We sell small gifts through stationery and travel shops, and our buyers want an electronic companion that goes to work on a bag and lives on the desk.
Please design a keychain desk pet robot: a pocket-size pet with a lively face that hangs by its own clip.

1. Face: two eyes and a mouth that change expression. It reacts to a finger on its front and to a shake. No buttons, screws or ports on the front.
2. Desk: it stands unaided, also while charging.
3. Bag: it clips with one hand to rings and loops up to 4 mm thick, and must not wind up its hanger as the bag swings.
4. Size: the pet without its hanger fits 48 x 48 x 22 mm. Hanging length is at most 100 mm, pet included.
5. Mass: at most 35 g complete.
6. Snag: a pull of 50 N between pet and bag must not part the hanger.
7. Running: 5 hours with the face on, from its own supply. It recharges within 4 hours from an ordinary 5 V USB-C lead, and the user can switch it fully off.
8. Updates: it loads new faces over home Wi-Fi, 10 m from the router.
9. Environment: -10 to 45 °C in use, and drops of 1 m onto a hard floor.
10. Service: our repair desk opens it with an ordinary small screwdriver, changes the battery and closes it again without new parts of the case.
11. Volume and cost: 20,000 a year, at a unit cost of no more than 9 euros ex works, with tooling paid off in the first year.

**Design reasoning**

**What a bag does to a 27 g pet**

1. The snag rules the hanger. The pet weighs 0.027 x 9.81 = 0.26 N, so 50 N is about 190 times its weight. Every piece from clip to case must carry it. A 1 m drop brings only 0.26 J, but it lands on a screen and a pouch cell.

**A face without moving parts**

2. All expression comes from a bought 0.96 inch OLED module, 128 x 64. A moving head would need a servo whose small gears take the 1 m drops, and still a screen for eyes and mouth. With no motor, there is no drive torque to size. The stock module also serves the 9 euro aim better than a custom display.

**Fitting a cell behind a screen**

3. Everything is stacked in depth. From the front: bezel 1.5, lens 1.0, air 0.68, glass 1.5, display board 1.0, contact space 3.72, main board 1.0, films 0.35, cell 6.0, pad space 1.05, back wall 1.5; in all 19.3 mm. With the cell beside the display, the width would be 27.2 + 20 + two 2.0 walls = 51 mm, over the 48 allowed. Stacked, the case is 38 x 38.8 mm.

4. The cell is 3.7 V and 0.3 Ah, so 1.11 Wh. At an estimated 0.15 W that is 7.4 hours, which leaves a margin for ageing and regulator dropout. Charging at 0.15 A takes 2 hours plus the taper. The 0.6 A regulator covers the radio's 0.4 A peak. The slide switch is rated at 50 mA, so it works the regulator's enable pin and not the supply line.

**Standing up while plugged in**

5. The USB-C socket opens in the left wall, 14.4 mm above the desk. A socket underneath would lay the pet down to charge. Its mouth is 0.15 mm inside the wall, so a plug seats although its grip stays outside the 9.6 x 3.8 opening.

6. The pet stands on the back shell's smooth underside, which is flat from the seam to 10 mm behind it and has only 1° of draft. The cell's 6 g lies 6 mm behind the seam and outweighs the display's 3.5 g, about 3 mm in front of it.

**Touch and dust behind a blank front**

7. A copper foil of 18 x 6.5 mm lies behind the blank band under the window. A fingertip covering 65 mm² through 1.5 mm of plastic gives about 0.00885 x 2.9 x 65 / 1.5 = 1.1 pF, enough for a touch chip. An accelerometer senses the shake.

8. A 1.0 mm hard-coated polycarbonate lens sits 1.5 mm below the bezel's face, so flat things rub on the bezel first. A foam frame, squeezed from 1.0 to 0.68 mm, keeps dust off the glass and the lens off the display.

**Opening the case again**

9. Four 1.6 x 8 screws enter from behind and reach 4.5 mm into the front shell's bosses. Snap hooks would need undercuts in the tools and would suffer at each repair. A 0.96 mm lip in a rebate with 0.1 mm of play aligns the shells.

10. The USB opening, switch slot and anchor well all break at the seam, so both moulds are two-plate tools without slides. That is the cost aim deciding the layout.

**Holding 50 N in a plastic case**

11. The anchor is a staple of 1.1 mm spring wire with one foot in each shell. Each foot carries 25 N. It bears 4.2 mm from the line of pull, so the crown sees up to 25 x 4.2 = 105 N mm, and 105 / 0.131 mm³ = 800 MPa, or about 1050 with its curvature; such spring wire bears about 1600. The bearing pressure is 25 / (1.1 x 2.2) = 10 MPa. The pull runs across the case screws, not along them. A moulded loop of 2 mm round section on a 2.2 mm radius would see 50 x 2.2 / π / 0.785 = 45 MPa, close to what the plastic bears, and a steel link would wear it.

12. Three links of stock curb chain in 1.3 mm half-hard stainless wire give the hanger its flex. Their butt seams are the least certain point in the load path, so the chain is pull-tested.

**A clip that turns and shuts itself**

13. A split ring needs two hands and a nail, so the clip is a hook with a sprung gate. The mouth is about 6 mm wide with the gate open, and the bow is 11.5 mm wide inside. The gate's tip sweeps 10.0 mm from its pivot. The far side of a round bow would lie at 13.5 mm, and only a ring of up to 3.5 mm would slip past the tip. So the bow is 1 mm deeper there, and 14.5 - 10.0 = 4.5 mm passes. The spine is 2.4 x 4.0 mm. At 50 N and a lever of at most 7 mm it carries 350 N mm; 350 / 2.5 mm³ = 140 MPa, or about 170 with curvature and direct pull. Die-cast zinc breaks at about 330 when new and 270 when aged.

14. The hook turns on a 2.2 mm post in the swivel eye's collar. Upsetting the post's end would swell it tight in the bore. So the 3.2 mm head is cast on, passes a round 3.4 mm bore, and the collar is then squeezed to 2.5 mm from front to back. The head overlaps it by 0.35 mm each side, of which its rounded edge leaves about 0.6 mm² flat in all: 50 / 0.6 = 83 MPa, which zinc bears. But zinc stretches only about 7%, so squeezed collars are to be checked for cracks. The eye's bow, of 1.45 mm section, has both feet held by the collar, so that they can't close in or turn, and sees about 40 N mm at its crown: 40 / 0.30 mm³ = 133 MPa, or about 160 with curvature, well under the aged 270.

15. The gate is one hairpin of 1.0 mm spring wire. Its ends sit in holes 1.2 mm apart, so opening twists it and it needs no separate spring. Estimates to be tested are 0.6 N at the tip when shut and 2.3 N when open.

**Making**

- Shells and switch cap: PC-ABS, injection moulded. At 20,000 a year each 1,000 euros of tools adds 0.05 euro to a pet, and printing would take too much of 9 euros. Grained walls have 3° of draft, inner walls 1°.
- Hook and swivel eye: zinc, die cast and tumbled, then nickel plated as a joined pair, so that the squeeze stretches no plating.
- Anchor and gate: nickel-coated 301 wire, bent and tumbled.
- Lens, gasket, insulator, tape and pad: die cut. Touch foil: blanked and bent.
- Main board: four layers, all parts on the front, reflowed in one pass.

**Bought parts and wiring**

- Display, cell, screws, chain, USB-C socket, slide switch, JST SH plug and socket, five spring contacts; on the board also a radio module, charger, regulator, touch chip and accelerometer.
- Four contacts press on the display's pads and one on the touch foil, at 0.7 to 1 N each. The only wires are the cell's three, which run round the board's top edge.

**Assembly**

1. Reflow and test the board; press on the switch cap.
2. Stick foil, lens and gasket into the front shell. Seat the display on two pegs and drive its two screws.
3. Stick insulator and tape on the board, plug in the cell and lay it down.
4. Lower the board between the four bosses, which guide it before its contacts touch.
5. Push in the anchor's front foot, fit the padded back shell and drive four screws.
6. Join hook and eye, squeeze, plate, and spring in the gate.
7. Close the chain's end links on anchor and eye; pull-test.

For service, four screws free the back. The board lifts out with the cell, which is unplugged and peeled off its tape.

**Check against the brief**

1. Face, touch and shake: provided, front clear; touch sensitivity to be tested.
2. Standing: met on the level, as the cell's 6 x 6 = 36 g mm behind the seam outweighs the display's 3.5 x 3 = 11 in front, and the back shell is the deeper one. With the chain draped over the front, or a stiff charging lead, to be tested, as the pet is light and its balance lies close behind the seam.
3. Clip: met by calculation for rigid rings of 4 mm, as 14.5 - 10.0 = 4.5 mm passes the gate's tip. Winding up: met, with a free swivel, a 2.2 mm post in a 2.5 mm bore. One-hand feel to be tested.
4. Size: met, 38 x 41.8 x 19.3 mm with the anchor; about 89 mm hanging.
5. Mass: met, 27 g estimated.
6. 50 N: hook, eye and anchor hold a straight pull by calculation, the eye's bow at about 160 MPa of 330 new and 270 aged; squeezed collars, link seams and slanting pulls to be tested.
7. Running: 7.4 hours nominal at the estimated draw; to be tested, also in the cold. Recharge is 2 hours plus taper, to be tested. Off: met for radio, sensors and display, whose regulator the switch disables; the charger stays connected, and its standby drain on the cell is still to be worked out.
8. Wi-Fi at 10 m: to be tested. The display board covers 2.4 mm of the antenna's 5.4 mm; if the range falls short, main board and case must widen to clear it, for which the 48 mm allowed leaves room.
9. Temperature and drop: to be tested.
10. Service: met by layout, with four cross-recess screws and fresh cell tape; repeated use of the threads in the plastic to be tested.
11. Volume and cost: the processes suit 20,000 a year. Not costed, so the 9 euros stay open until parts, tools and labour are priced; shell moulds without slides, the stock display, stock chain and one-piece gate serve the aim.

Weak spots still open: there is no water rating, since switch and socket are open; the buyers are to be asked whether a pet on a bag needs one. The fully open gate works at an estimated 1250 MPa, or 1400 with curvature, against a proof stress of about 1600, so its life needs a cycle test; if it falls short, the wire must be thinner or its two holes closer together.

design.py (build123d, millimetres) builds the pieces and their assembly, and ends with product, the parts list, where each made piece names the folder of its shop programs. Its other words: bodies: what moves as one, the first standing still; joins: how the copies of a body hold; joints: a tree, each at 0 in the pose drawn; holds_by: the pair that keeps a setting, or hand, or load; flexible: thin and springy; stops: copies that meet at the end of a range; cables: drawn only; order: each copy with the way it comes from, and how far; show: about six seconds of the product at work; set: formed after fitting; in_place: wound, tied or threaded where it sits; yearly: how many are made in a year; spec: the ratings, loads, sizes and flows of such a product. Part 1 of 2:

FILE: design.py
"""Keychain desk pet robot: an OLED face in a moulded case, on a curb chain with a swivel snap hook."""

import functools
import math
from bisect import bisect

from build123d import *


# The case's pieces are built with x to the right, y up from the case's middle and z forward from the seam.

# Case, outside
CASE_W, CASE_H, CASE_R = 38.0, 38.8, 2.8
FRONT_DEPTH, BACK_DEPTH = 5.8, 11.5  # from the seam
FRONT_EDGE_R = 2.0
BACK_EDGE_R = 1.5
DRAFT, INNER_DRAFT = 3.0, 1.0  # on the grain, and inside, where ribs and bosses take half
STAND_DRAFT = 1.0  # on the back shell's smooth bottom face
BEZEL_Y = 1.0
LOWER_STEP, LOWER_STEP_R, LOWER_STEP_RISE, LOWER_STEP_EDGE = (31.3, 30.8), 3.2, 1.1, 0.4
UPPER_STEP, UPPER_STEP_R, UPPER_STEP_RISE, UPPER_STEP_EDGE = (29.8, 29.3), 2.6, 0.9, 0.5
STEP_BLEND = 0.25
FACE_Z = FRONT_DEPTH + LOWER_STEP_RISE + UPPER_STEP_RISE
WINDOW, WINDOW_MOUTH, WINDOW_Y, WINDOW_R = (23.5, 12.6), (24.9, 14.2), 3.2, 0.2
WINDOW_LAND = 0.5

# Case, inside
WALL, SIDE_WALL, INSIDE_R, RIB = 1.5, 2.0, 0.5, 0.9
FRONT_FLOOR, BEZEL_FLOOR, BACK_FLOOR = FRONT_DEPTH - WALL, FACE_Z - WALL, WALL - BACK_DEPTH
BEZEL_POCKET, BEZEL_POCKET_R, BEZEL_POCKET_EDGE = (28.2, 27.9), 1.5, 0.35
LIP, LIP_HEIGHT, LIP_PLAY, LIP_DRAFT = 0.96, 1.6, 0.1, 1.5
REBATE_Z = LIP_HEIGHT + 0.2
SCREW_X, SCREW_Y = 15.0, 15.4
SCREW_D, SCREW_LENGTH, SCREW_HEAD_D, SCREW_HEAD_H, SCREW_GRIP = 1.6, 8.0, 3.0, 1.3, 4.5
BOSS_D, PILOT_D, SCREW_HOLE_D, COUNTERBORE_D, BACK_BOSS_D = 3.6, 1.3, 2.0, 3.3, 5.2
LEAD_IN, SUNK = 0.3, 0.3  # chamfers that guide assembly; how far ribs and bosses reach into the wall that they stand on
BOSS_TIE, BOARD_RIB_REACH = 1.2, 4.0  # from a screw's axis, along the side wall
CELL_RIB_YS, CELL_PLAY, CELL_LEAD_IN = (-7.0, 1.2), 0.7, 1.0
USB_OPENING = (9.6, 3.8)
SWITCH_GROOVE, SWITCH_GROOVE_DEPTH, SWITCH_GROOVE_BACKING = (6.4, 8.8), 0.9, 0.5  # widths at its floor and its mouth

# Lens, stuck behind the window, and the gasket that keeps dust from between it and the glass
LENS, LENS_T, LENS_PLAY, LENS_STOP = (27.4, 15.2), 1.0, 0.15, 1.5
LENS_STOP_X_TOP, LENS_STOP_X_BOTTOM = 7.0, 11.0
LENS_Z = BEZEL_FLOOR - LENS_T
GASKET_T, GASKET_SQUEEZE, GASKET_OPENING = 1.0, 0.32, (WINDOW[0] + 0.4, WINDOW[1])

# Display: 0.96 inch OLED module, 128 x 64, with its four holes and 2.54 pads
DISPLAY_BOARD, DISPLAY_BOARD_T, DISPLAY_HOLE_D, DISPLAY_HOLE_PITCH = 27.2, 1.0, 2.0, 23.2
GLASS, GLASS_T, GLASS_LEDGE = (26.7, 19.3), 1.5, 2.6
FLEX_W, FLEX_T, FLEX_NOTCH = 11.0, 0.1, (14.4, 2.0)
DISPLAY_PAD_PITCH, DISPLAY_PAD_Y = 2.54, BEZEL_Y + 12.0
DISPLAY_PAD_D, DISPLAY_PAD_T = 1.8, 0.1
PEG_D, PEG_PROUD = 1.8, 0.4
DISPLAY_SCREW_LENGTH, DISPLAY_BOSS_D, PILOT_SPARE = 4.0, 3.2, 0.55
GLASS_Z = LENS_Z - GASKET_T * (1 - GASKET_SQUEEZE)
DISPLAY_FRONT = GLASS_Z - GLASS_T
DISPLAY_BACK = DISPLAY_FRONT - DISPLAY_BOARD_T
# The blocks of pixels that shine when the pet is at rest
PIXEL_PITCH, PIXEL, PIXEL_T = 0.54, 0.46, 0.03
EYE_BLOCKS, EYE_SPACING, EYE_Y, SMILE_BLOCKS = 8, 11.2, WINDOW_Y - 1.3, 7

# Main board and what stands on it
BOARD_LEFT_X, BOARD_RIGHT_X, BOARD_TOP_Y, BOARD_BOTTOM_Y, BOARD_T, BOARD_R = -15.65, 16.6, 15.1, -16.1, 1.0, 0.6
TONGUE_W, TONGUE_X, TONGUE_PLAY = 11.4, -17.4, 0.3  # carries the USB socket into the wall
BOARD_FRONT = -1.6
BOARD_BACK = BOARD_FRONT - BOARD_T
BOARD_PLAY, BOARD_RELIEF = 0.2, 2.0
BOARD_STOP_Z = BOARD_BACK - BOARD_PLAY  # the back shell's ribs
BOSS_Z = BOARD_BACK - 1.2  # where the bosses of the two shells meet: the board is on them before its contacts touch
SCREW_Z = BOSS_Z - (SCREW_LENGTH - SCREW_GRIP)
# USB Type-C receptacle: shell 8.94 x 3.26, mouth 8.34 x 2.56, tongue 6.69 x 0.7
USB_SHELL, USB_MOUTH, USB_TONGUE, USB_LENGTH, USB_DEPTH = (8.94, 3.26), (8.34, 2.56), (6.69, 0.7), 7.3, 6.2
USB_AT = (-15.2, -5.0)  # low in the left wall, so that the pet stands while it charges; its mouth is near enough to the outside for a plug to seat
USB_LEG_X, USB_LEGS, USB_SLOT_W = 4.32, ((3.13, 1.7), (-1.05, 1.2)), 0.6  # each leg: y, length of its slot
USB_LEG_DEPTH = 0.6
USB_PEG_X, USB_PEG_Y, USB_PEG_HOLE_D = 2.89, 2.6, 0.65
# Slide switch MSK-12C02, and the cap on its knob, which is flush with the case's outline
SWITCH_AT, SWITCH_BODY, SWITCH_BODY_Y = (-13.5, 6.4), (6.7, 2.6, 1.4), -0.3
SWITCH_KNOB, SWITCH_TRAVEL, SWITCH_PEG_X, SWITCH_PEG_Y, SWITCH_PEG_HOLE_D = (1.3, 1.5, 0.9), 1.5, 1.5, -0.33, 0.9
CAP_X, CAP_Z, CAP_PLAY = -16.8, -2.35, 0.2  # the outer face of its flange, and its middle
CAP_POCKET, CAP_GRIP = 0.8, 0.04
CAP_BUTTON, CAP_FLANGE, CAP_R, CAP_GROOVE, CAP_GROOVE_PITCH = (2.6, 4.3, 2.15), (7.0, 5.7, 1.0), 0.6, 0.25, 1.0
SWITCH_SLOT = (CAP_BUTTON[0] + SWITCH_TRAVEL + 2 * CAP_PLAY, CAP_BUTTON[1] / 2 + CAP_PLAY - CAP_Z)
# JST SH side-entry socket and plug for the cell, 1.0 pitch
SH_PITCH, SH_HEIGHT, SH_BACK, SH_MOUTH, SH_DEPTH, SH_PLUG_OUT, SH_WIRE_Z = 1.0, 2.9, 1.7, -2.6, 3.0, 2.0, 1.5
SH_GRIP = 0.04  # the friction lock
CELL_POLES, CELL_SOCKET_AT = 3, (-6.4, 3.0)
# Spring contacts for the display's pads and the touch electrode, drawn at their free height
CONTACT, CONTACT_T, CONTACT_R = (3.0, 1.5, 4.3), 0.1, 0.4
CONTACT_BACK, CONTACT_TIP = 2.9, (0.9, 3.7)
CONTACT_Z = DISPLAY_BACK - DISPLAY_PAD_T  # what they press on

# Cell 602030, 31.5 long with its protection board (20.5 x 32 x 6.2 at most), and the foils and foams
CELL, CELL_R, CELL_TERRACE = (20.0, 30.0, 6.0), 0.8, 3.5
CELL_AT = (-1.0, -1.5)  # to the left, off the antenna
GUARD, GUARD_OVERHANG = (17.0, 4.0), 1.5  # width and thickness
INSULATOR, INSULATOR_T = (23.0, 31.0), 0.2
CELL_TAPE, CELL_TAPE_T = (18.0, 26.0), 0.15
CELL_FRONT = BOARD_BACK - INSULATOR_T - CELL_TAPE_T
CELL_PAD, CELL_PAD_T = (14.0, 18.0), 1.5
CUT_R = 0.8
CELL_WIRE_D, CELL_WIRE_R = 0.7, 2.4
# The electrode's tab steps back round the display's lower edge, and lies on two ribs under a spring contact
ELECTRODE, ELECTRODE_T, ELECTRODE_Y = (18.0, 6.5), 0.1, -8.25
TAB_W, TAB_LEG_Y, TAB_END_Y, TAB_BEND_R, TAB_RIB_X = 4.0, -12.7, -16.4, 0.4, 1.0
TAB_DROP = BEZEL_FLOOR - ELECTRODE_T - CONTACT_Z
TOUCH_CONTACT_AT = (0.0, -14.8)

# Anchor eye
ANCHOR_WIRE, ANCHOR_RISE = 1.1, 3.0
ANCHOR_R, ANCHOR_Z, ANCHOR_FOOT_Y, ANCHOR_FOOT_R, ANCHOR_FOOT, ANCHOR_TOE = 1.75, -1.8, 17.2, 1.2, 2.6, 0.25
ANCHOR_HOLE_D, ANCHOR_WELL_W, ANCHOR_RAMP, ANCHOR_BLOCK_W, ANCHOR_BLOCK_Y = 1.15, 1.3, 0.7, 3.2, 15.8

# Curb links: half sizes on the wire's centre line, and the twist at the ends and along the sides
LINK_WIRE, LINK_A, LINK_B, LINK_END_TWIST, LINK_SIDE_SLOPE, LINK_END_REACH = 1.3, 3.7, 2.0, 43, 28, 1.4
LINK_SEAM, LINK_FACET_Z = 0.15, 1.3
LINK_POSES = [((2.2, 22.5, -1.2), (22, 0, -1)), ((7.6, 24.3, -1.2), (15, 0, -8)), ((13.3, 25.0, -1.4), (-4, 5, -15))]  # middle; swing, dip, roll
LINK_PIVOTS = [(-0.1, 21.2, -1.4), (4.9, 23.7, -1.2), (10.7, 25.2, -1.2), (15.6, 24.3, -1.8)]

# The clasp's pieces are built with the swivel along y, from the underside of the collar.
CLASP_AT, CLASP_SWING, EYE_ROLL, HOOK_ROLL = (21.3, 20.6, -0.9), 39, -19, 5
BOW_R, BOW_Y, BOW_WIRE, BOW_TAPER = 3.5, 4.45, 1.45, 6
COLLAR_D, COLLAR_H, COLLAR_EDGE_R, COLLAR_WEB = 4.9, 2.3, 0.3, 1.35
POST_D, SWIVEL_PLAY = 2.2, 0.15
HEAD_D, HEAD_H, HEAD_EDGE_R, HEAD_Y = 3.2, 1.4, 0.5, COLLAR_H + 0.05
CAST_BORE, SQUEEZED_BORE = HEAD_D + 0.2, POST_D + 2 * SWIVEL_PLAY  # the collar passes the head, and is then squeezed from front and back
SWIVEL_DRAFT = 2.0  # on the faces of collar and head
FLANGE_D, FLANGE_Y, NECK_D, NECK_Y = 4.0, -0.6, 3.3, -1.9
HOOK_CENTRE = (-1.25, -13.3)
# From the nose round to the root: angle about the opening, inner radius, outer radius, thickness, fullness
# The spine is thickest, where a pull bends it most, and the bow is deepest opposite the gate's pivot, where a ring passes the gate's tip
HOOK_ROWS = [
    (-182.5, 6.35, 6.65, 0.5, 0), (-181.5, 6.05, 6.95, 1.4, 0.2), (-179, 5.8, 7.15, 2.0, 0.4), (-174, 5.75, 7.25, 2.3, 0.5), (-168, 6.1, 7.35, 2.6, 0.6),
    (-161, 6.45, 7.45, 2.7, 0.7), (-148, 6.55, 7.7, 2.8, 0.7), (-143, 6.15, 7.8, 2.8, 0.4), (-138, 5.75, 7.85, 2.8, 0.2), (-126, 5.85, 8.05, 2.8, 0.2),
    (-105, 6.3, 8.65, 2.8, 0.2), (-75, 6.75, 9.2, 3.0, 0.4), (-35, 6.25, 8.7, 3.7, 0.8), (0, 5.75, 8.15, 4.0, 1), (15, 5.75, 8.2, 4.0, 1),
    (34, 5.75, 8.6, 3.8, 1), (50, 5.75, 9.4, 3.6, 1), (64, 5.75, 10.5, 3.6, 1), (75, 5.75, 11.5, 3.6, 1), (83, 5.75, 11.8, 3.6, 1),
    (92, 5.75, 11.5, 3.6, 1), (100, 5.75, 10.6, 3.6, 1), (108, 5.8, 9.9, 3.6, 1), (115, 5.9, 9.3, 3.4, 1), (120, 6.35, 8.8, 2.7, 0.8),
    (123, 7.0, 8.3, 1.6, 0.4), (124, 7.5, 7.9, 0.4, 0),
]
ROOT_FACE = max(row[3] for row in HOOK_ROWS if row[0] > 45) / 2
ROOT_HOLE_AT, ROOT_HOLE_D, ROOT_HOLE_MOUTH = (0.1, -4.7), 2.2, 2.9
GATE_WIRE, GATE_HOLE_AT, GATE_LENGTH, GATE_ANGLE, GATE_OPENS = 1.0, (-3.7, -5.3), 10.1, -108, 71
GATE_HALF_WIDTH, GATE_BEND_R, GATE_PIN_END = 3.7, 2.0, 0.2
GATE_OFFSET, GATE_OFFSET_ANGLE = 1.2, GATE_ANGLE + 20  # from the front leg's hole to the rear leg's
GATE_SET_REACH, GATE_PRELOAD = 0.5, 10  # half the length of the set in the rear leg, and the degrees that it is overbent
GATE_HOLE_D, GATE_HOLE_FLOOR, GATE_HOLE_MOUTH = 1.12, 0.15, 1.6

UPRIGHT = Location((0, 0, CASE_H / 2), (90, 0, 0))
CLASP = Location(CLASP_AT, (0, 0, CLASP_SWING))
HOOK_PLACE = CLASP * Rot(Y=HOOK_ROLL)
SCREW_SPOTS = [(sx * SCREW_X, sy * SCREW_Y) for sx in (-1, 1) for sy in (-1, 1)]
DISPLAY_HOLES = [(sx * DISPLAY_HOLE_PITCH / 2, BEZEL_Y + sy * DISPLAY_HOLE_PITCH / 2) for sx in (-1, 1) for sy in (-1, 1)]
PEG_SPOTS, DISPLAY_SCREW_SPOTS = DISPLAY_HOLES[::3], DISPLAY_HOLES[1:3]  # on the two diagonals
DISPLAY_PADS = [((k - 1.5) * DISPLAY_PAD_PITCH, DISPLAY_PAD_Y) for k in range(4)]  # GND, VCC, SCL, SDA
CONTACT_SPOTS = [*((at, 90) for at in DISPLAY_PADS), (TOUCH_CONTACT_AT, 0)]  # place, turn
USB_PLACE = Location((*USB_AT, BOARD_FRONT), (0, 0, -90))
SWITCH_PLACE = Location((*SWITCH_AT, BOARD_FRONT), (0, 0, -90))
CAP_PLACE = Plane((CAP_X, SWITCH_AT[1] + SWITCH_TRAVEL / 2, CAP_Z), x_dir=(0, -1, 0), z_dir=(-1, 0, 0)).location
CELL_SOCKET_PLACE = Location((*CELL_SOCKET_AT, BOARD_FRONT), (0, 0, 180))
BASE = (Align.CENTER, Align.CENTER, Align.MIN)


def level(z):
    return Plane.XY.offset(z)


def polar(length, angle):
    return Vector(length, 0, 0).rotate(Axis.Z, angle)


def lean(height, angle=DRAFT):
    return abs(height) * math.tan(math.radians(angle))


def outline(z, inset=0.0):
    """The case's outline at a level, drawn in by inset."""
    with BuildSketch(level(z)) as plan:
        RectangleRounded(CASE_W - 2 * inset, CASE_H - 2 * inset, CASE_R - inset)
    return plan.sketch


def tub(depth, inset, edge_r, taper):
    """A drafted block from the seam to depth, with a round far edge: a shell's outside, or the room in it."""
    with BuildPart() as block:
        extrude(outline(0, inset), amount=depth, taper=taper)
        fillet(block.edges().group_by(Axis.Z)[-1 if depth > 0 else 0], edge_r)
    return block.part


def rib(x0, x1, y0, y1, floor, top, ramp=0.0, facing=(0, 0, 0)):
    """A drafted rib of that plan at its free end, standing on floor; a ramp eases that end on the side that is facing something."""
    grown = 2 * lean(top - floor, INNER_DRAFT / 2)
    with BuildPart() as blade:
        with BuildSketch(level(floor)):
            with Locations(((x0 + x1) / 2, (y0 + y1) / 2)):
                Rectangle(abs(x1 - x0) + grown, abs(y1 - y0) + grown)
        extrude(amount=top - floor, taper=INNER_DRAFT / 2)
        if ramp:
            up, out = Vector(0, 0, math.copysign(1, top - floor)), Vector(facing)
            edge = blade.edges().sort_by(Axis((0, 0, 0), up + out))[-1]
            split(bisect_by=Plane(edge.center() - out * ramp, z_dir=up + out), keep=Keep.BOTTOM)
    return blade.part


def pin(at, d, floor, top, tip=0.0):
    """A drafted boss or core pin, d across at its free end, which is chamfered by tip."""
    with BuildPart() as post:
        with BuildSketch(level(floor)):
            with Locations(at):
                Circle(d / 2 + lean(top - floor, INNER_DRAFT / 2))
        extrude(amount=top - floor, taper=INNER_DRAFT / 2)
        if tip:
            chamfer(post.edges().sort_by(Axis.Z)[-1 if top > floor else 0], tip)
    return post.part


def lead_in(at, d, z, inward):
    """The chamfer at the mouth of a hole that runs from z along inward (1 or -1)."""
    with BuildPart() as cone:
        with BuildSketch(level(z)):
            with Locations(at):
                Circle(d / 2 + LEAD_IN)
        extrude(amount=inward * 1.5 * LEAD_IN, taper=45)
    return cone.part


def notch(plane, size, depth):
    """A round-ended opening through a side wall."""
    with BuildPart() as opening:
        with BuildSketch(plane):
            SlotOverall(max(size), min(size), rotation=0 if size[0] > size[1] else 90)
        extrude(amount=depth)
    return opening.part


USB_WALL = Plane((-CASE_W / 2 - 1, USB_AT[1], 0), x_dir=(0, 1, 0), z_dir=(1, 0, 0))
TOP_WALL = Plane((0, 0, ANCHOR_Z), x_dir=(1, 0, 0), z_dir=(0, -1, 0))


def anchor_well():
    """The blind well for the anchor's legs, walled off from the inside; its ends slope to the holes for the feet."""
    legs, over_foot = 2 * ANCHOR_R + ANCHOR_WELL_W, ANCHOR_FOOT_Y + ANCHOR_WIRE / 2
    heels = legs + 2 * ANCHOR_RAMP
    with BuildPart() as well:
        for y, length in ((ANCHOR_FOOT_Y - ANCHOR_WELL_W / 2, heels), (over_foot, heels), (over_foot + ANCHOR_RAMP, legs), (CASE_H / 2 + 1, legs)):
            with BuildSketch(TOP_WALL.offset(-y)):
                SlotOverall(length, ANCHOR_WELL_W, rotation=90)
        loft(ruled=True)
    return well.part


@functools.cache
def front_skin():
    """The front shell's outside: body, the two steps of the bezel, and the chamfered window."""
    with BuildPart() as skin:
        add(tub(FRONT_DEPTH, 0, FRONT_EDGE_R, DRAFT))
        z = FRONT_DEPTH
        for size, corner, rise, edge in ((LOWER_STEP, LOWER_STEP_R, LOWER_STEP_RISE, LOWER_STEP_EDGE), (UPPER_STEP, UPPER_STEP_R, UPPER_STEP_RISE, UPPER_STEP_EDGE)):
            with BuildSketch(level(z)):
                with Locations((0, BEZEL_Y)):
                    RectangleRounded(*size, corner)
            extrude(amount=rise, taper=DRAFT)
            fillet(skin.edges().group_by(Axis.Z)[-1], edge)
            fillet(skin.faces().filter_by(Plane.XY).sort_by(Axis.Z)[-2].inner_wires()[0].edges(), STEP_BLEND)
            z += rise
        land = [side + 2 * lean(WINDOW_LAND) for side in WINDOW]
        for z, size in ((BEZEL_FLOOR, WINDOW), (BEZEL_FLOOR + WINDOW_LAND, land), (FACE_Z, WINDOW_MOUTH)):
            with BuildSketch(level(z)):
                with Locations((0, WINDOW_Y)):
                    RectangleRounded(*size, WINDOW_R)
        loft(ruled=True, mode=Mode.SUBTRACT)
    return skin.part


def make_front_shell():
    inner_x, inner_y = CASE_W / 2 - SIDE_WALL, CASE_H / 2 - SIDE_WALL
    with BuildPart() as shell:
        add(front_skin())
        add(tub(FRONT_FLOOR, SIDE_WALL, INSIDE_R, INNER_DRAFT), mode=Mode.SUBTRACT)
        # The bezel is hollow, and takes the lens and the display's glass
        with BuildPart(mode=Mode.SUBTRACT) as pocket:
            with BuildSketch(level(FRONT_FLOOR)):
                with Locations((0, BEZEL_Y)):
                    RectangleRounded(*BEZEL_POCKET, BEZEL_POCKET_R)
            extrude(amount=BEZEL_FLOOR - FRONT_FLOOR, taper=INNER_DRAFT)
            fillet(pocket.edges().group_by(Axis.Z)[-1], BEZEL_POCKET_EDGE)
        # Screw bosses, tied into the corners; they guide the board down to their ribs
        for x, y in SCREW_SPOTS:
            sx, sy = math.copysign(1, x), math.copysign(1, y)
            add(rib(x - sx * BOSS_TIE, sx * (inner_x + 0.1), y - sy * BOSS_TIE, sy * (inner_y + 0.1), FRONT_FLOOR + SUNK, REBATE_Z))
            add(pin((x, y), BOSS_D, FRONT_FLOOR + SUNK, BOSS_Z, tip=LEAD_IN))
            add(rib(x - RIB / 2, x + RIB / 2, y, y - sy * BOARD_RIB_REACH, FRONT_FLOOR + SUNK, BOARD_FRONT))
        # Rebate for the back shell's lip
        with BuildPart(mode=Mode.SUBTRACT):
            extrude(outline(0, SIDE_WALL - LIP - LIP_PLAY), amount=REBATE_Z, taper=LIP_DRAFT)
            extrude(outline(0, SIDE_WALL + 0.1), amount=REBATE_Z, mode=Mode.SUBTRACT)
        # Block with the front end of the anchor's well
        add(rib(-ANCHOR_BLOCK_W / 2, ANCHOR_BLOCK_W / 2, inner_y, inner_y + LIP + 0.2, REBATE_Z + SUNK, 0))
        add(rib(-ANCHOR_BLOCK_W / 2, ANCHOR_BLOCK_W / 2, ANCHOR_BLOCK_Y, inner_y + 0.2, FRONT_FLOOR + SUNK, 0))
        add(pin((0, ANCHOR_FOOT_Y), ANCHOR_HOLE_D, 0, FRONT_FLOOR), mode=Mode.SUBTRACT)
        add(anchor_well(), mode=Mode.SUBTRACT)
        add(lead_in((0, ANCHOR_FOOT_Y), ANCHOR_WELL_W, 0, 1), mode=Mode.SUBTRACT)
        # Stops above and below the lens
        for side, reach in ((1, LENS_STOP_X_TOP), (-1, LENS_STOP_X_BOTTOM)):
            y = WINDOW_Y + side * (LENS[1] / 2 + LENS_PLAY)
            for x in (-reach, reach):
                add(rib(x - RIB / 2, x + RIB / 2, y, y + side * LENS_STOP, BEZEL_FLOOR + SUNK, LENS_Z, LEAD_IN, (0, -side, 0)))
        # Two pegs locate the display and two screws hold it, each at a seat that runs to the bezel's wall
        for x, y in DISPLAY_HOLES:
            add(rib(x, math.copysign(BEZEL_POCKET[0] / 2 + 0.2, x), y - RIB / 2, y + RIB / 2, BEZEL_FLOOR + SUNK, DISPLAY_FRONT))
        for at in PEG_SPOTS:
            add(pin(at, PEG_D, BEZEL_FLOOR + SUNK, DISPLAY_BACK - PEG_PROUD, tip=LEAD_IN))
        for at in DISPLAY_SCREW_SPOTS:
            add(pin(at, DISPLAY_BOSS_D, BEZEL_FLOOR + SUNK, DISPLAY_FRONT))
            add(pin(at, PILOT_D - 0.05, DISPLAY_FRONT, DISPLAY_BACK + DISPLAY_SCREW_LENGTH + PILOT_SPARE), mode=Mode.SUBTRACT)
            add(lead_in(at, PILOT_D, DISPLAY_FRONT, 1), mode=Mode.SUBTRACT)
        # A key in the display's notch lets it in one way up only
        key_x, key_y = (FLEX_W + FLEX_NOTCH[0]) / 4, BEZEL_Y - DISPLAY_BOARD / 2
        add(rib(key_x - RIB / 2, key_x + RIB / 2, key_y - 0.6, key_y + 0.7, BEZEL_FLOOR + SUNK, DISPLAY_BACK))
        # Ribs under the electrode's tab
        for x in (-TAB_RIB_X, TAB_RIB_X):
            add(rib(x - RIB / 2, x + RIB / 2, TAB_LEG_Y - 2 * TAB_BEND_R, TAB_END_Y, FRONT_FLOOR + SUNK, CONTACT_Z + ELECTRODE_T))
        for at in SCREW_SPOTS:
            add(pin(at, PILOT_D - 0.05, BOSS_Z, FRONT_FLOOR), mode=Mode.SUBTRACT)
            add(lead_in(at, PILOT_D, BOSS_Z, 1), mode=Mode.SUBTRACT)
        add(notch(USB_WALL, USB_OPENING, 1 + SIDE_WALL + 0.4), mode=Mode.SUBTRACT)
    return shell.part


@functools.cache
def back_skin():
    """The back shell's outside: the face that the pet stands on, the groove for a fingertip at the switch, and the counterbores of the screws."""
    with BuildPart() as skin:
        Box(CASE_W, CASE_H, BACK_DEPTH, align=(Align.CENTER, Align.CENTER, Align.MAX))
        draft(skin.faces().filter_by(Axis.Z, reverse=True).sort_by(Axis.Y)[1:], Plane.YX, DRAFT)
        draft(skin.faces().sort_by(Axis.Y)[0], Plane.YX, STAND_DRAFT)
        fillet(skin.edges().group_by(Axis.Z)[1], CASE_R)
        fillet(skin.edges().group_by(Axis.Z)[0], BACK_EDGE_R)
        floor, mouth = (width / 2 for width in SWITCH_GROOVE)
        with BuildSketch(Plane((-CASE_W / 2, SWITCH_AT[1], 0)).rotated((0, -DRAFT, 0))):
            Polygon((SWITCH_GROOVE_DEPTH, -floor), (SWITCH_GROOVE_DEPTH, floor), (-0.1, mouth), (-0.1, -mouth), align=None)
        extrude(amount=BACK_DEPTH + 1, both=True, mode=Mode.SUBTRACT)
        for at in SCREW_SPOTS:
            add(pin(at, COUNTERBORE_D, -BACK_DEPTH - 1, SCREW_Z), mode=Mode.SUBTRACT)
    return skin.part


def make_back_shell():
    inner_x, inner_y, floor = CASE_W / 2 - SIDE_WALL, CASE_H / 2 - SIDE_WALL, BACK_FLOOR - SUNK
    with BuildPart() as shell:
        add(back_skin())
        with BuildPart(mode=Mode.SUBTRACT):  # the room inside, less all that stands in it
            add(tub(BACK_FLOOR, SIDE_WALL, INSIDE_R, INNER_DRAFT))
            for x, y in SCREW_SPOTS:
                add(pin((x, y), BACK_BOSS_D, floor, BOSS_Z), mode=Mode.SUBTRACT)
                add(rib(x - RIB / 2, x + RIB / 2, y - math.copysign(BOARD_RELIEF + 0.1, y), y - math.copysign(BOARD_RIB_REACH, y), floor, BOARD_STOP_Z), mode=Mode.SUBTRACT)
            # Ribs that back the board and flank the cell, with a ramp on its side
            for side in (-1, 1):
                for y in CELL_RIB_YS:
                    add(rib(CELL_AT[0] + side * (CELL[0] / 2 + CELL_PLAY), side * CASE_W / 2, y - RIB / 2, y + RIB / 2, floor, BOARD_STOP_Z, CELL_LEAD_IN, (-side, 0, 0)), mode=Mode.SUBTRACT)
            # The wall is made up again behind the switch's groove, to the rear of the cap
            add(rib(-CASE_W / 2, SWITCH_GROOVE_BACKING - inner_x, SWITCH_AT[1] - SWITCH_GROOVE[0] / 2, SWITCH_AT[1] + SWITCH_GROOVE[0] / 2, floor, CAP_Z - CAP_FLANGE[1] / 2 - CAP_PLAY), mode=Mode.SUBTRACT)
            # Block for the anchor's well
            add(rib(-ANCHOR_BLOCK_W / 2, ANCHOR_BLOCK_W / 2, ANCHOR_BLOCK_Y, CASE_H / 2, floor, 0, 0.2, (0, -1, 0)), mode=Mode.SUBTRACT)
        # Lip with a lead-in, broken at the USB socket, the switch and the anchor
        with BuildPart() as lip:
            extrude(outline(0, SIDE_WALL - LIP), amount=LIP_HEIGHT, taper=LIP_DRAFT)
            chamfer(lip.edges().group_by(Axis.Z)[-1], LEAD_IN)
            extrude(outline(LIP_HEIGHT, SIDE_WALL - lean(LIP_HEIGHT, INNER_DRAFT / 2)), amount=-LIP_HEIGHT - 0.5, taper=INNER_DRAFT / 2, mode=Mode.SUBTRACT)
            for at, size in (((-inner_x, USB_AT[1]), (4, TONGUE_W + 2 * TONGUE_PLAY + 0.4)), ((-inner_x, SWITCH_AT[1]), (4, SWITCH_SLOT[0] + 4 * LEAD_IN)), ((0, inner_y), (ANCHOR_BLOCK_W + 0.6, 4))):
                with Locations(at):
                    Box(*size, LIP_HEIGHT, align=BASE, mode=Mode.SUBTRACT)
        add(pin((0, ANCHOR_FOOT_Y), ANCHOR_HOLE_D, ANCHOR_Z - ANCHOR_R, BACK_FLOOR), mode=Mode.SUBTRACT)
        add(anchor_well(), mode=Mode.SUBTRACT)
        add(lead_in((0, ANCHOR_FOOT_Y), ANCHOR_WELL_W, 0, -1), mode=Mode.SUBTRACT)
        for at in SCREW_SPOTS:
            add(pin(at, SCREW_HOLE_D, BOSS_Z, SCREW_Z), mode=Mode.SUBTRACT)
        # USB opening, and the recess for the board's tongue
        add(notch(USB_WALL, USB_OPENING, 1 + SIDE_WALL + 0.4), mode=Mode.SUBTRACT)
        add(rib(TONGUE_X - TONGUE_PLAY, BOARD_LEFT_X, USB_AT[1] - TONGUE_W / 2 - TONGUE_PLAY, USB_AT[1] + TONGUE_W / 2 + TONGUE_PLAY, 0.5, BOARD_STOP_Z), mode=Mode.SUBTRACT)
        # Slot for the switch's cap, open to the seam
        add(rib(-CASE_W / 2, CAP_X + 0.1, SWITCH_AT[1] - SWITCH_SLOT[0] / 2, SWITCH_AT[1] + SWITCH_SLOT[0] / 2, 0.5, -SWITCH_SLOT[1]), mode=Mode.SUBTRACT)
    return shell.part


def tapping_screw(length):
    with BuildPart() as screw:
        Cylinder(SCREW_HEAD_D / 2, SCREW_HEAD_H, align=BASE)
        fillet(screw.edges().sort_by(Axis.Z)[-1], 0.6)
        Cylinder(SCREW_D / 2, length, align=(Align.CENTER, Align.CENTER, Align.MAX))
        chamfer(screw.edges().sort_by(Axis.Z)[0], 0.5)
        with BuildSketch(level(SCREW_HEAD_H)):  # cross recess
            Rectangle(1.7, 0.4)
            Rectangle(0.4, 1.7)
        extrude(amount=-0.8, mode=Mode.SUBTRACT)
    return screw.part


def make_case_screw():
    return tapping_screw(SCREW_LENGTH)


def make_display_screw():
    return tapping_screw(DISPLAY_SCREW_LENGTH)


def make_display_board():
    with BuildPart() as board:
        with BuildSketch(level(DISPLAY_BACK)):
            with Locations((0, BEZEL_Y)):
                RectangleRounded(DISPLAY_BOARD, DISPLAY_BOARD, 1.5)
            with Locations((0, BEZEL_Y - DISPLAY_BOARD / 2)):
                RectangleRounded(FLEX_NOTCH[0], 2 * FLEX_NOTCH[1], 0.5, mode=Mode.SUBTRACT)
            with Locations(*DISPLAY_HOLES):
                Circle(DISPLAY_HOLE_D / 2, mode=Mode.SUBTRACT)
        extrude(amount=DISPLAY_BOARD_T)
        with BuildSketch(level(DISPLAY_BACK)):  # gilt pads
            with Locations(*DISPLAY_PADS):
                Circle(DISPLAY_PAD_D / 2)
        extrude(amount=-DISPLAY_PAD_T)
        with BuildSketch(level(DISPLAY_BACK)):  # charge pump and pull-ups
            with Locations((0, BEZEL_Y - 2)), GridLocations(2.4, 0, 8, 1):
                Rectangle(0.8, 1.6)
        extrude(amount=-0.6)
    return board.part


def make_display_panel():
    low = BEZEL_Y - GLASS[1] / 2
    fold = BEZEL_Y - DISPLAY_BOARD / 2 + FLEX_NOTCH[1] - 0.2
    top, bottom = DISPLAY_FRONT + GLASS_T / 2, DISPLAY_BACK - FLEX_T
    with BuildPart() as panel:
        with Locations((0, BEZEL_Y, DISPLAY_FRONT)):
            Box(*GLASS, GLASS_T, align=BASE)
        with Locations((0, low, top)):  # the ledge that carries the driver chip
            Box(GLASS[0], 2 * GLASS_LEDGE, GLASS_T, align=BASE, mode=Mode.SUBTRACT)
        with BuildSketch(Plane.YZ):  # flex tail, folded round the board's notch
            with Locations((fold + 1.5, (top + bottom) / 2)):
                SlotOverall(5, top - bottom)
                SlotOverall(5 - 2 * FLEX_T, top - bottom - 2 * FLEX_T, mode=Mode.SUBTRACT)
            with Locations((low + 0.5, 0)):
                Rectangle(10, 20, align=(Align.MIN, Align.CENTER), mode=Mode.SUBTRACT)
        extrude(amount=FLEX_W / 2, both=True)
    return panel.part


def make_display_pixels():
    """The OLED's emitters that are switched on: two eyes and a smile."""
    edge, half = (EYE_BLOCKS - 1) / 2, SMILE_BLOCKS // 2
    steps = [k - edge for k in range(EYE_BLOCKS)]
    eyes = [(side * EYE_SPACING / 2 + i * PIXEL_PITCH, EYE_Y + j * PIXEL_PITCH) for side in (-1, 1) for i in steps for j in steps if abs(i) + abs(j) < 2 * edge]
    smile = [(i * PIXEL_PITCH, EYE_Y - (edge + (abs(i) < half)) * PIXEL_PITCH) for i in range(-half, half + 1)]
    with BuildPart() as pixels:
        with Locations(*[(x, y, GLASS_Z) for x, y in eyes + smile]):
            Box(PIXEL, PIXEL, PIXEL_T, align=BASE)
    return pixels.part


def die_cut(size, thickness, opening=None):
    """A flat piece with round corners, from z = 0 up."""
    with BuildPart() as flat:
        with BuildSketch():
            RectangleRounded(*size, CUT_R)
            if opening:
                RectangleRounded(*opening, CUT_R / 2, mode=Mode.SUBTRACT)
        extrude(amount=thickness)
    return flat.part


def make_window_lens():
    return die_cut(LENS, LENS_T)


def make_window_gasket():
    return die_cut(LENS, GASKET_T, GASKET_OPENING)


def strip_section(corners, radius, thickness):
    """The section of a bent strip, from the corners of its middle line."""
    with BuildSketch() as section:
        with BuildLine():
            FilletPolyline(*corners, radius=radius + thickness / 2)
            offset(amount=thickness / 2, kind=Kind.INTERSECTION)
        make_face()
    return section.sketch


def make_touch_electrode():
    middle, leg = ELECTRODE_T / 2, TAB_LEG_Y - ELECTRODE_Y
    with BuildPart() as electrode:
        add(die_cut(ELECTRODE, ELECTRODE_T))
        with BuildSketch(Plane.YZ):
            add(strip_section([(0, middle), (leg, middle), (leg, middle - TAB_DROP), (TAB_END_Y - ELECTRODE_Y, middle - TAB_DROP)], TAB_BEND_R, ELECTRODE_T))
        extrude(amount=TAB_W / 2, both=True)
    return electrode.part


def make_insulator():
    return die_cut(INSULATOR, INSULATOR_T)


def make_cell_tape():
    return die_cut(CELL_TAPE, CELL_TAPE_T)


def make_cell_pad():
    return die_cut(CELL_PAD, CELL_PAD_T)


def board_outline():
    """With a tongue for the USB socket, and relieved round the four bosses."""
    with BuildSketch() as plan:
        with Locations((BOARD_LEFT_X, BOARD_BOTTOM_Y)):
            Rectangle(BOARD_RIGHT_X - BOARD_LEFT_X, BOARD_TOP_Y - BOARD_BOTTOM_Y, align=Align.MIN)
        with Locations((TONGUE_X, USB_AT[1])):
            Rectangle(3, TONGUE_W, align=(Align.MIN, Align.CENTER))
        for x, y in SCREW_SPOTS:
            with Locations((x + math.copysign(BOARD_RELIEF, x), y + math.copysign(BOARD_RELIEF, y))):
                Rectangle(4 * BOARD_RELIEF, 4 * BOARD_RELIEF, mode=Mode.SUBTRACT)
        fillet(plan.vertices(), BOARD_R)
    return plan.sketch


def make_main_board():
    with BuildPart() as board:
        extrude(board_outline(), amount=BOARD_T)
        with BuildSketch():
            with Locations(Location(USB_AT, -90)):
                for y, length in USB_LEGS:
                    with Locations((-USB_LEG_X, y), (USB_LEG_X, y)):
                        SlotOverall(length, USB_SLOT_W, rotation=90)
                with Locations((-USB_PEG_X, USB_PEG_Y), (USB_PEG_X, USB_PEG_Y)):
                    Circle(USB_PEG_HOLE_D / 2)
            with Locations(Location(SWITCH_AT, -90)), Locations((-SWITCH_PEG_X, SWITCH_PEG_Y), (SWITCH_PEG_X, SWITCH_PEG_Y)):
                Circle(SWITCH_PEG_HOLE_D / 2)
        extrude(amount=BOARD_T, mode=Mode.SUBTRACT)
    return board.part


def make_usb_socket():
    mouth = Plane((0, -USB_LENGTH / 2, USB_SHELL[1] / 2), x_dir=(1, 0, 0), z_dir=(0, 1, 0))
    with BuildPart() as socket:
        with BuildSketch(mouth):
            RectangleRounded(*USB_SHELL, 1.3)
        extrude(amount=USB_LENGTH)
        with BuildSketch(level(USB_SHELL[1] / 2)):  # through-hole legs of the shell
            for y, length in USB_LEGS:
                with Locations((-USB_LEG_X, y), (USB_LEG_X, y)):
                    Rectangle(0.25, length - 0.4)
        extrude(amount=-USB_SHELL[1] / 2 - USB_LEG_DEPTH)
        with BuildSketch(mouth):
            RectangleRounded(*USB_MOUTH, 1.1)
        extrude(amount=USB_DEPTH, mode=Mode.SUBTRACT)
        with BuildSketch(mouth.offset(USB_DEPTH)):
            Rectangle(*USB_TONGUE)
        extrude(amount=-4.5)
    return socket.part


def make_switch_body():
    front = SWITCH_BODY_Y - SWITCH_BODY[1] / 2
    with BuildPart() as body:
        with Locations((0, SWITCH_BODY_Y)):
            Box(*SWITCH_BODY, align=BASE)
        with Locations((0, front, SWITCH_BODY[2] / 2)):  # the knob's track
            Box(SWITCH_KNOB[0] + SWITCH_TRAVEL, 2.4, SWITCH_KNOB[2] + 0.1, mode=Mode.SUBTRACT)
        with BuildSketch():
            with Locations((-SWITCH_PEG_X, SWITCH_PEG_Y), (SWITCH_PEG_X, SWITCH_PEG_Y)):
                Circle(SWITCH_PEG_HOLE_D / 2 - 0.08)
        extrude(amount=-0.5)
    return body.part


def make_switch_knob():
    front = SWITCH_BODY_Y - SWITCH_BODY[1] / 2
    with BuildPart() as knob:
        with Locations((0, front - SWITCH_KNOB[1], SWITCH_BODY[2] / 2)):
            Box(SWITCH_KNOB[0], SWITCH_KNOB[1] + 1.15, SWITCH_KNOB[2], align=(Align.CENTER, Align.MIN, Align.CENTER))
        chamfer(knob.edges().filter_by(Axis.Z).group_by(Axis.Y)[0], 0.2)
    return knob.part


def make_switch_cap():
    """A grooved button on a flange that covers the slot from inside; z points out of the case."""
    length, height, thickness = CAP_FLANGE
    with BuildPart() as cap:
        with BuildSketch():
            RectangleRounded(length, height, CAP_R)
        extrude(amount=-thickness, taper=INNER_DRAFT)
        with BuildSketch():
            RectangleRounded(*CAP_BUTTON[:2], CAP_R)
        extrude(amount=CAP_BUTTON[2], taper=INNER_DRAFT)
        with BuildSketch(Plane.XZ):
            with Locations((0, CAP_BUTTON[2])), GridLocations(CAP_GROOVE_PITCH, 0, 2, 1):
                RegularPolygon(CAP_GROOVE, 4)
        extrude(amount=height, both=True, mode=Mode.SUBTRACT)
        with BuildSketch(level(-thickness)):  # the pocket that grips the knob
            with Locations((0, BOARD_FRONT + SWITCH_BODY[2] / 2 - CAP_Z)):
                Rectangle(SWITCH_KNOB[0] - CAP_GRIP, SWITCH_KNOB[2] - CAP_GRIP)
        extrude(amount=CAP_POCKET, mode=Mode.SUBTRACT)
    return cap.part


def make_spring_contact():
    """A C of strip: its foot is soldered, and its crown stands over the foot's middle."""
    length, width, height = CONTACT
    foot, back = CONTACT_T / 2, (CONTACT_T - length) / 2
    with BuildPart() as contact:
        with BuildSketch(Plane.XZ):
            add(strip_section([(length / 2, foot), (back, foot), (back, CONTACT_BACK), (0, height + CONTACT_T), CONTACT_TIP], CONTACT_R, CONTACT_T))
        extrude(amount=width / 2, both=True)
    return contact.part


def sh_nose(grip=0.0):
    """Section of an SH plug's nose, wider by grip: its two low keys let it in one way up only."""
    width = (CELL_POLES - 1) * SH_PITCH
    with BuildSketch(Plane.XZ.offset(-SH_MOUTH)) as section:
        with Locations((0, SH_WIRE_Z)):
            Rectangle(width + 1.6 + grip, 1.8)
        with Locations((0, SH_WIRE_Z - 0.5)):
            Rectangle(width + 2.2 + grip, 0.5)
    return section.sketch


def make_cell_socket():
    width = (CELL_POLES - 1) * SH_PITCH + 3.0
    with BuildPart() as socket:
        with Locations((0, (SH_BACK + SH_MOUTH) / 2)):
            Box(width, SH_BACK - SH_MOUTH, SH_HEIGHT, align=BASE)
        with Locations((0, SH_BACK + 0.3)), GridLocations(SH_PITCH, 0, CELL_POLES, 1):  # solder tails
            Box(0.2, 0.8, 0.2, align=BASE)
        extrude(sh_nose(), amount=SH_DEPTH, dir=(0, 1, 0), mode=Mode.SUBTRACT)
    return socket.part


def make_cell_plug():
    with BuildPart() as plug:
        extrude(sh_nose(SH_GRIP), amount=SH_DEPTH - 0.1, dir=(0, 1, 0))
        with Locations((0, SH_MOUTH - SH_PLUG_OUT / 2, SH_WIRE_Z)):
            Box((CELL_POLES - 1) * SH_PITCH + 2.0, SH_PLUG_OUT, SH_HEIGHT - 0.3)
    return plug.part


def make_cell():
    with BuildPart() as cell:
        with BuildSketch():
            RectangleRounded(*CELL[:2], CELL_R)
        extrude(amount=-CELL[2])
        fillet(cell.edges().filter_by(Plane.XY), 0.6)
        with Locations((0, CELL[1] / 2, -CELL[2])):  # the taped protection board lies on the pouch's sealed end
            Box(CELL[0], 2 * CELL_TERRACE, 2 * (CELL[2] - GUARD[1]), mode=Mode.SUBTRACT)
        with Locations((0, CELL[1] / 2, -GUARD[1])):
            Box(GUARD[0], 2 * GUARD_OVERHANG, GUARD[1] - 0.6, align=BASE)
    return cell.part


def round_wire(path, d):
    """Wire of diameter d along a centre line."""
    with BuildPart() as wire:
        with BuildSketch(Plane(path @ 0, z_dir=path % 0)):
            Circle(d / 2)
        sweep(path=path)
    return wire.part


def anchor_path():
    """A staple with a foot turned out to each shell."""
    crown = CASE_H / 2 + ANCHOR_RISE - ANCHOR_WIRE / 2
    knee, heel, toe = ANCHOR_FOOT_Y + ANCHOR_FOOT_R, ANCHOR_R + ANCHOR_FOOT_R, ANCHOR_R + ANCHOR_FOOT_R + ANCHOR_FOOT
    at = lambda y, z: (0, y, ANCHOR_Z + z)
    with BuildLine() as line:
        last = Line(at(ANCHOR_FOOT_Y, toe), at(ANCHOR_FOOT_Y, heel))
        last = TangentArc(last @ 1, at(knee, ANCHOR_R), tangent=last % 1)
        last = Line(last @ 1, at(crown - ANCHOR_R, ANCHOR_R))
        last = ThreePointArc(last @ 1, at(crown, 0), at(crown - ANCHOR_R, -ANCHOR_R))
        last = Line(last @ 1, at(knee, -ANCHOR_R))
        last = TangentArc(last @ 1, at(ANCHOR_FOOT_Y, -heel), tangent=last % 1)
        Line(last @ 1, at(ANCHOR_FOOT_Y, -toe))
    return line.wire()


def make_anchor_eye():
    with BuildPart() as anchor:
        add(round_wire(anchor_path(), ANCHOR_WIRE))
        chamfer(anchor.faces().filter_by(GeomType.PLANE).edges(), ANCHOR_TOE)
    return anchor.part


def link_path():
    """A twisted oval of four end arcs and four side arcs, open at the seam."""
    end, side = Vector(-LINK_A, 0, 0), Vector(0, LINK_B, 0)
    end_way, side_way = Vector(0, 1, 0).rotate(Axis.X, LINK_END_TWIST), Vector(1, 0, 0).rotate(Axis.Y, LINK_SIDE_SLOPE)
    corner = end + end_way * LINK_END_REACH
    span = side - corner
    reach = (span.dot(span) - LINK_END_REACH**2) / (2 * (span.dot(side_way) + LINK_END_REACH))
    blend = corner + (side - side_way * reach - corner).normalized() * LINK_END_REACH
    turned = lambda p, axis: p.rotate(axis, 180)
    stations = [blend, side, turned(blend, Axis.Y), -end, turned(blend, Axis.Z), -side, turned(blend, Axis.X), end]
    with BuildLine() as line:
        point, way = end, end_way
        for station in stations:
            arc = TangentArc(point, station, tangent=way)
            point, way = arc @ 1, arc % 1
    gap = LINK_SEAM / 2 / line.wire().length
    return line.wire().trim(gap, 1 - gap)


def make_curb_link():
    with BuildPart() as link:
        add(round_wire(link_path(), LINK_WIRE))
        Box(4 * LINK_A, 4 * LINK_B, 2 * LINK_FACET_Z, mode=Mode.INTERSECT)  # the cut facets
    return link.part


def eye_collar():
    crown = lean(COLLAR_D / 2, SWIVEL_DRAFT)
    with BuildPart() as collar:
        with BuildSketch() as section:
            Polygon((0, 0), (COLLAR_D / 2, crown), (COLLAR_D / 2, COLLAR_H - crown), (0, COLLAR_H), align=None)
            fillet(section.vertices().group_by(Axis.X)[-1], COLLAR_EDGE_R)
        revolve(axis=Axis.Y)
    return collar.part


@functools.cache
def eye_body():
    """The swivel eye before its bore: bow, web and collar."""
    shoulder = Vector(0, BOW_Y) + polar(BOW_R, -BOW_TAPER)
    foot = Vector(shoulder.X - lean(shoulder.Y, BOW_TAPER), 0)
    across = lambda p: Vector(-p.X, p.Y)
    with BuildLine() as bow:
        Line(foot, shoulder)
        ThreePointArc(shoulder, (0, BOW_Y + BOW_R), across(shoulder))
        Line(across(shoulder), across(foot))
    with BuildPart() as eye:
        add(round_wire(bow.wire(), BOW_WIRE))
        fillet(eye.faces().filter_by(GeomType.PLANE).edges(), COLLAR_EDGE_R)
        with BuildSketch(Plane.YZ):
            with Locations((COLLAR_H / 2, 0)):
                RectangleRounded(COLLAR_H - 0.2, COLLAR_WEB, COLLAR_EDGE_R + 0.1)
        extrude(amount=foot.X + 0.1, both=True)
        add(eye_collar())
    return eye.part


def eye_bore(start, end, across):
    """The post's bore, that wide from front to back, drafted for a slide that leaves downward."""
    with BuildPart() as bore:
        for y in (start, end):
            grown = (COLLAR_H - y) * math.tan(math.radians(INNER_DRAFT))
            with BuildSketch(Plane.XZ.offset(-y)):
                Ellipse(CAST_BORE / 2 + grown, across / 2 + grown)
        loft(ruled=True)
    return bore.part


def make_swivel_eye():
    """Its collar is squeezed oval under the hook's head."""
    with BuildPart() as eye:
        add(eye_body())
        add(eye_bore(-1, COLLAR_H + 1, SQUEEZED_BORE), mode=Mode.SUBTRACT)
    return eye.part


def hook_row(angle):
    """The row at any angle, on smooth curves through the given rows that never overshoot them."""
    angles = [row[0] for row in HOOK_ROWS]
    rates = [[(v - u) / (b[0] - a[0]) for u, v in zip(a, b)] for a, b in zip(HOOK_ROWS, HOOK_ROWS[1:])]
    slopes = [rates[0], *([2 * p * q / (p + q) if p * q > 0 else 0 for p, q in zip(a, b)] for a, b in zip(rates, rates[1:])), rates[-1]]
    k = min(bisect(angles, angle), len(angles) - 1) - 1
    h = angles[k + 1] - angles[k]
    t = (angle - angles[k]) / h
    return [(1 + 2 * t) * (1 - t) ** 2 * a + t * (1 - t) ** 2 * h * p + t * t * (3 - 2 * t) * b + t * t * (t - 1) * h * q for a, b, p, q in zip(HOOK_ROWS[k], HOOK_ROWS[k + 1], slopes[k], slopes[k + 1])]

def hook_section(angle, inner, outer, thickness, full):
    """A section across the hook: an oval that is fuller at the root, and leans in from the parting plane."""
    middle, half, high = (inner + outer) / 2, (outer - inner) / 2, thickness / 2
    flank, top, spread = (0.8 + 0.2 * full) * high, (1.2 - 0.1 * full) * high, (0.4 + 0.3 * full) * half
    poles = [(-half, 0), (lean(flank) - half, flank), (-spread, top), (spread, top), (half - lean(flank), flank), (half, 0)]
    at = lambda r, z: Vector(*HOOK_CENTRE, z) + polar(middle + r, angle)
    return Wire([Edge.make_bezier(*[at(side * r, side * z) for r, z in poles]) for side in (1, -1)])


GATE_FRONT_HOLE = Vector(GATE_HOLE_AT)
GATE_REAR_HOLE = GATE_FRONT_HOLE + polar(GATE_OFFSET, GATE_OFFSET_ANGLE)
GATE_PIVOT = (GATE_FRONT_HOLE + GATE_REAR_HOLE) / 2
GATE_TIP = GATE_FRONT_HOLE + polar(GATE_LENGTH, GATE_ANGLE)


@functools.cache
def hook_body():
    """The hook up to its flange: bow and root, neck, and the three cored holes."""
    angles = [a[0] + (b[0] - a[0]) * k / n for a, b in zip(HOOK_ROWS, HOOK_ROWS[1:]) for n in [math.ceil((b[0] - a[0]) / 5)] for k in range(n)] + [HOOK_ROWS[-1][0]]
    with BuildPart() as hook:
        add(Solid.make_loft([hook_section(*hook_row(angle)) for angle in angles]))
        with BuildSketch() as neck:
            with BuildLine():
                Polyline((NECK_D / 2 - 0.8, NECK_Y - 1.5), (0, NECK_Y - 1.5), (0, FLANGE_Y), (FLANGE_D / 2, FLANGE_Y - 0.07), (NECK_D / 2, NECK_Y))
                TangentArc((NECK_D / 2, NECK_Y), (NECK_D / 2 - 0.8, NECK_Y - 1.5), tangent=(-0.1, -1))
            make_face()
            fillet(neck.vertices().sort_by(Axis.X)[-1], 0.2)
        revolve(axis=Axis.Y)
        for side in (1, -1):
            bore, mouth = ROOT_HOLE_D / 2, ROOT_HOLE_MOUTH / 2
            with BuildSketch(Plane((*ROOT_HOLE_AT, 0), x_dir=(1, 0, 0), z_dir=(0, -side, 0))):
                Polygon((0, 0), (bore, 0), (bore + lean(1), ROOT_FACE - 0.5), (mouth, ROOT_FACE - 0.05), (mouth + 0.1, ROOT_FACE + 0.7), (0, ROOT_FACE + 0.7), align=None)
            revolve(axis=Axis((*ROOT_HOLE_AT, 0), (0, 0, 1)), mode=Mode.SUBTRACT)
        for side, (x, y, *_) in ((1, GATE_FRONT_HOLE), (-1, GATE_REAR_HOLE)):
            bore, mouth, land = GATE_HOLE_D / 2, GATE_HOLE_MOUTH / 2, ROOT_FACE - 0.25
            with BuildSketch(Plane((x, y, 0), x_dir=(1, 0, 0), z_dir=(0, -side, 0))):
                Polygon((0, GATE_HOLE_FLOOR), (bore - lean(land - GATE_HOLE_FLOOR, INNER_DRAFT), GATE_HOLE_FLOOR), (bore, land), (mouth + 0.5, ROOT_FACE + 0.5), (0, ROOT_FACE + 0.5), align=None)
            revolve(axis=Axis((x, y, 0), (0, 0, 1)), mode=Mode.SUBTRACT)
    return hook.part


def hook_post(top):
    with BuildPart() as post:
        with BuildSketch(Plane.XZ.offset(-NECK_Y)):
            Circle(POST_D / 2)
        extrude(amount=top - NECK_Y, dir=(0, 1, 0))
    return post.part


def hook_head():
    """The head that is cast on the post's end."""
    crown = lean(HEAD_D / 2, SWIVEL_DRAFT)
    with BuildPart() as head:
        with BuildSketch() as section:
            Polygon((0, HEAD_Y - crown), (HEAD_D / 2, HEAD_Y), (HEAD_D / 2, HEAD_Y + HEAD_H - crown), (0, HEAD_Y + HEAD_H), align=None)
            lower, upper = section.vertices().group_by(Axis.X)[-1].sort_by(Axis.Y)
            fillet(upper, HEAD_EDGE_R)
            fillet(lower, 0.15)
        revolve(axis=Axis.Y)
    return head.part


def make_hook():
    with BuildPart() as hook:
        add(hook_body())
        add(hook_post(HEAD_Y))
        add(hook_head())
    return hook.part


def gate_path():
    """A hairpin with unequal legs, whose ends turn into the offset holes of the hook's root.

    The set in its rear leg is overbent, so that it presses on the nose; opening swings the ends past each other and twists it further."""
    up, out = Vector(0, 0, 1), polar(1, GATE_ANGLE)
    front, rear = GATE_FRONT_HOLE, GATE_REAR_HOLE
    corner = GATE_TIP - out * (GATE_HALF_WIDTH + GATE_SET_REACH)
    back, knee = (rear - corner).normalized(), GATE_HALF_WIDTH - GATE_BEND_R
    with BuildLine() as line:
        last = Line(front + up * GATE_PIN_END, front + up * knee)
        last = TangentArc(last @ 1, front + out * GATE_BEND_R + up * GATE_HALF_WIDTH, tangent=last % 1)
        last = Line(last @ 1, GATE_TIP + (up - out) * GATE_HALF_WIDTH)
        last = TangentArc(last @ 1, GATE_TIP, tangent=last % 1)
        last = TangentArc(last @ 1, GATE_TIP - (up + out) * GATE_HALF_WIDTH, tangent=last % 1)
        last = TangentArc(last @ 1, corner + back * GATE_SET_REACH - up * GATE_HALF_WIDTH, tangent=last % 1)
        last = Line(last @ 1, rear - back * GATE_BEND_R - up * GATE_HALF_WIDTH)
        last = TangentArc(last @ 1, rear - up * knee, tangent=last % 1)
        Line(last @ 1, rear - up * GATE_PIN_END)
    return line.wire()


def make_wire_gate():
    return round_wire(gate_path(), GATE_WIRE)


def link_place(at, turns):
    swing, dip, roll = turns
    return Pos(at) * Rot(Z=swing) * Rot(Y=dip) * Rot(X=roll)


def spot(point, place=Location()):
    """A point of the case, or of a part placed in it, in the product's frame."""
    return [round(v, 3) for v in (UPRIGHT * place * Pos(point)).position]


def way(direction, place=Location()):
    return [round(b - a, 3) for a, b in zip(spot((0, 0, 0), place), spot(direction, place))]


if __name__ == "__main__":
    screw, display_screw, contact, link = make_case_screw(), make_display_screw(), make_spring_contact(), make_curb_link()
    assembly = Compound(children=[
        UPRIGHT * make_front_shell(),  # Front shell-1
        UPRIGHT * make_back_shell(),  # Back shell-1
        *[UPRIGHT * Location((x, y, SCREW_Z), (180, 0, 0)) * screw for x, y in SCREW_SPOTS],  # Case screw
        UPRIGHT * Pos(0, ELECTRODE_Y, BEZEL_FLOOR - ELECTRODE_T) * make_touch_electrode(),  # Touch electrode-1
        UPRIGHT * Pos(0, WINDOW_Y, LENS_Z) * make_window_lens(),  # Window lens-1
        UPRIGHT * Pos(0, WINDOW_Y, LENS_Z - GASKET_T) * make_window_gasket(),  # Window gasket-1
        UPRIGHT * make_display_board(),  # Display board-1
        UPRIGHT * make_display_panel(),  # Display panel-1
        UPRIGHT * make_display_pixels(),  # Display pixels-1
        *[UPRIGHT * Location((x, y, DISPLAY_BACK), (180, 0, 0)) * display_screw for x, y in DISPLAY_SCREW_SPOTS],  # Display screw
        UPRIGHT * Pos(0, 0, BOARD_BACK) * make_main_board(),  # Main board-1
        UPRIGHT * USB_PLACE * make_usb_socket(),  # USB socket-1
        UPRIGHT * SWITCH_PLACE * make_switch_body(),  # Switch body-1
        UPRIGHT * SWITCH_PLACE * Pos(-SWITCH_TRAVEL / 2, 0, 0) * make_switch_knob(),  # Switch knob-1
        UPRIGHT * CAP_PLACE * make_switch_cap(),  # Switch cap-1
        *[UPRIGHT * Location((*at, BOARD_FRONT), (0, 0, turn)) * contact for at, turn in CONTACT_SPOTS],  # Spring contact
        UPRIGHT * CELL_SOCKET_PLACE * make_cell_socket(),  # Cell socket-1
        UPRIGHT * CELL_SOCKET_PLACE * make_cell_plug(),  # Cell plug-1
        UPRIGHT * Pos(CELL_AT[0], (BOARD_TOP_Y + BOARD_BOTTOM_Y) / 2, BOARD_BACK - INSULATOR_T) * make_insulator(),  # Insulator-1
        UPRIGHT * Pos(*CELL_AT, CELL_FRONT) * make_cell_tape(),  # Cell tape-1
        UPRIGHT * Pos(*CELL_AT, CELL_FRONT) * make_cell(),  # Cell-1
        UPRIGHT * Pos(*CELL_AT, BACK_FLOOR) * make_cell_pad(),  # Cell pad-1
        UPRIGHT * make_anchor_eye(),  # Anchor eye-1
        *[UPRIGHT * link_place(*pose) * link for pose in LINK_POSES],  # Curb link
        UPRIGHT * CLASP * Rot(Y=EYE_ROLL) * make_swivel_eye(),  # Swivel eye-1
        UPRIGHT * HOOK_PLACE * make_hook(),  # Hook-1
        UPRIGHT * HOOK_PLACE * make_wire_gate(),  # Wire gate-1
    ])

FROM_BACK, FROM_FRONT = way((0, 0, -1)), way((0, 0, 1))
OLED = "0.96 inch OLED display module, 128 x 64, blue, I2C, 3.3 V 25 mA, with gilt pads and no header"
SWITCH = "slide switch MSK-12C02, SPDT, 12 V 50 mA"
CONTACTS = [f"Spring contact-{k + 1}" for k in range(len(CONTACT_SPOTS))]


def chain_joint(name, on, moves, pivot):
    """Wire bearing on wire: it swings until the wires meet."""
    return {"name": name, "type": "ball", "on": on, "moves": moves, "at": spot(pivot), "axis": FROM_FRONT, "slack": True}
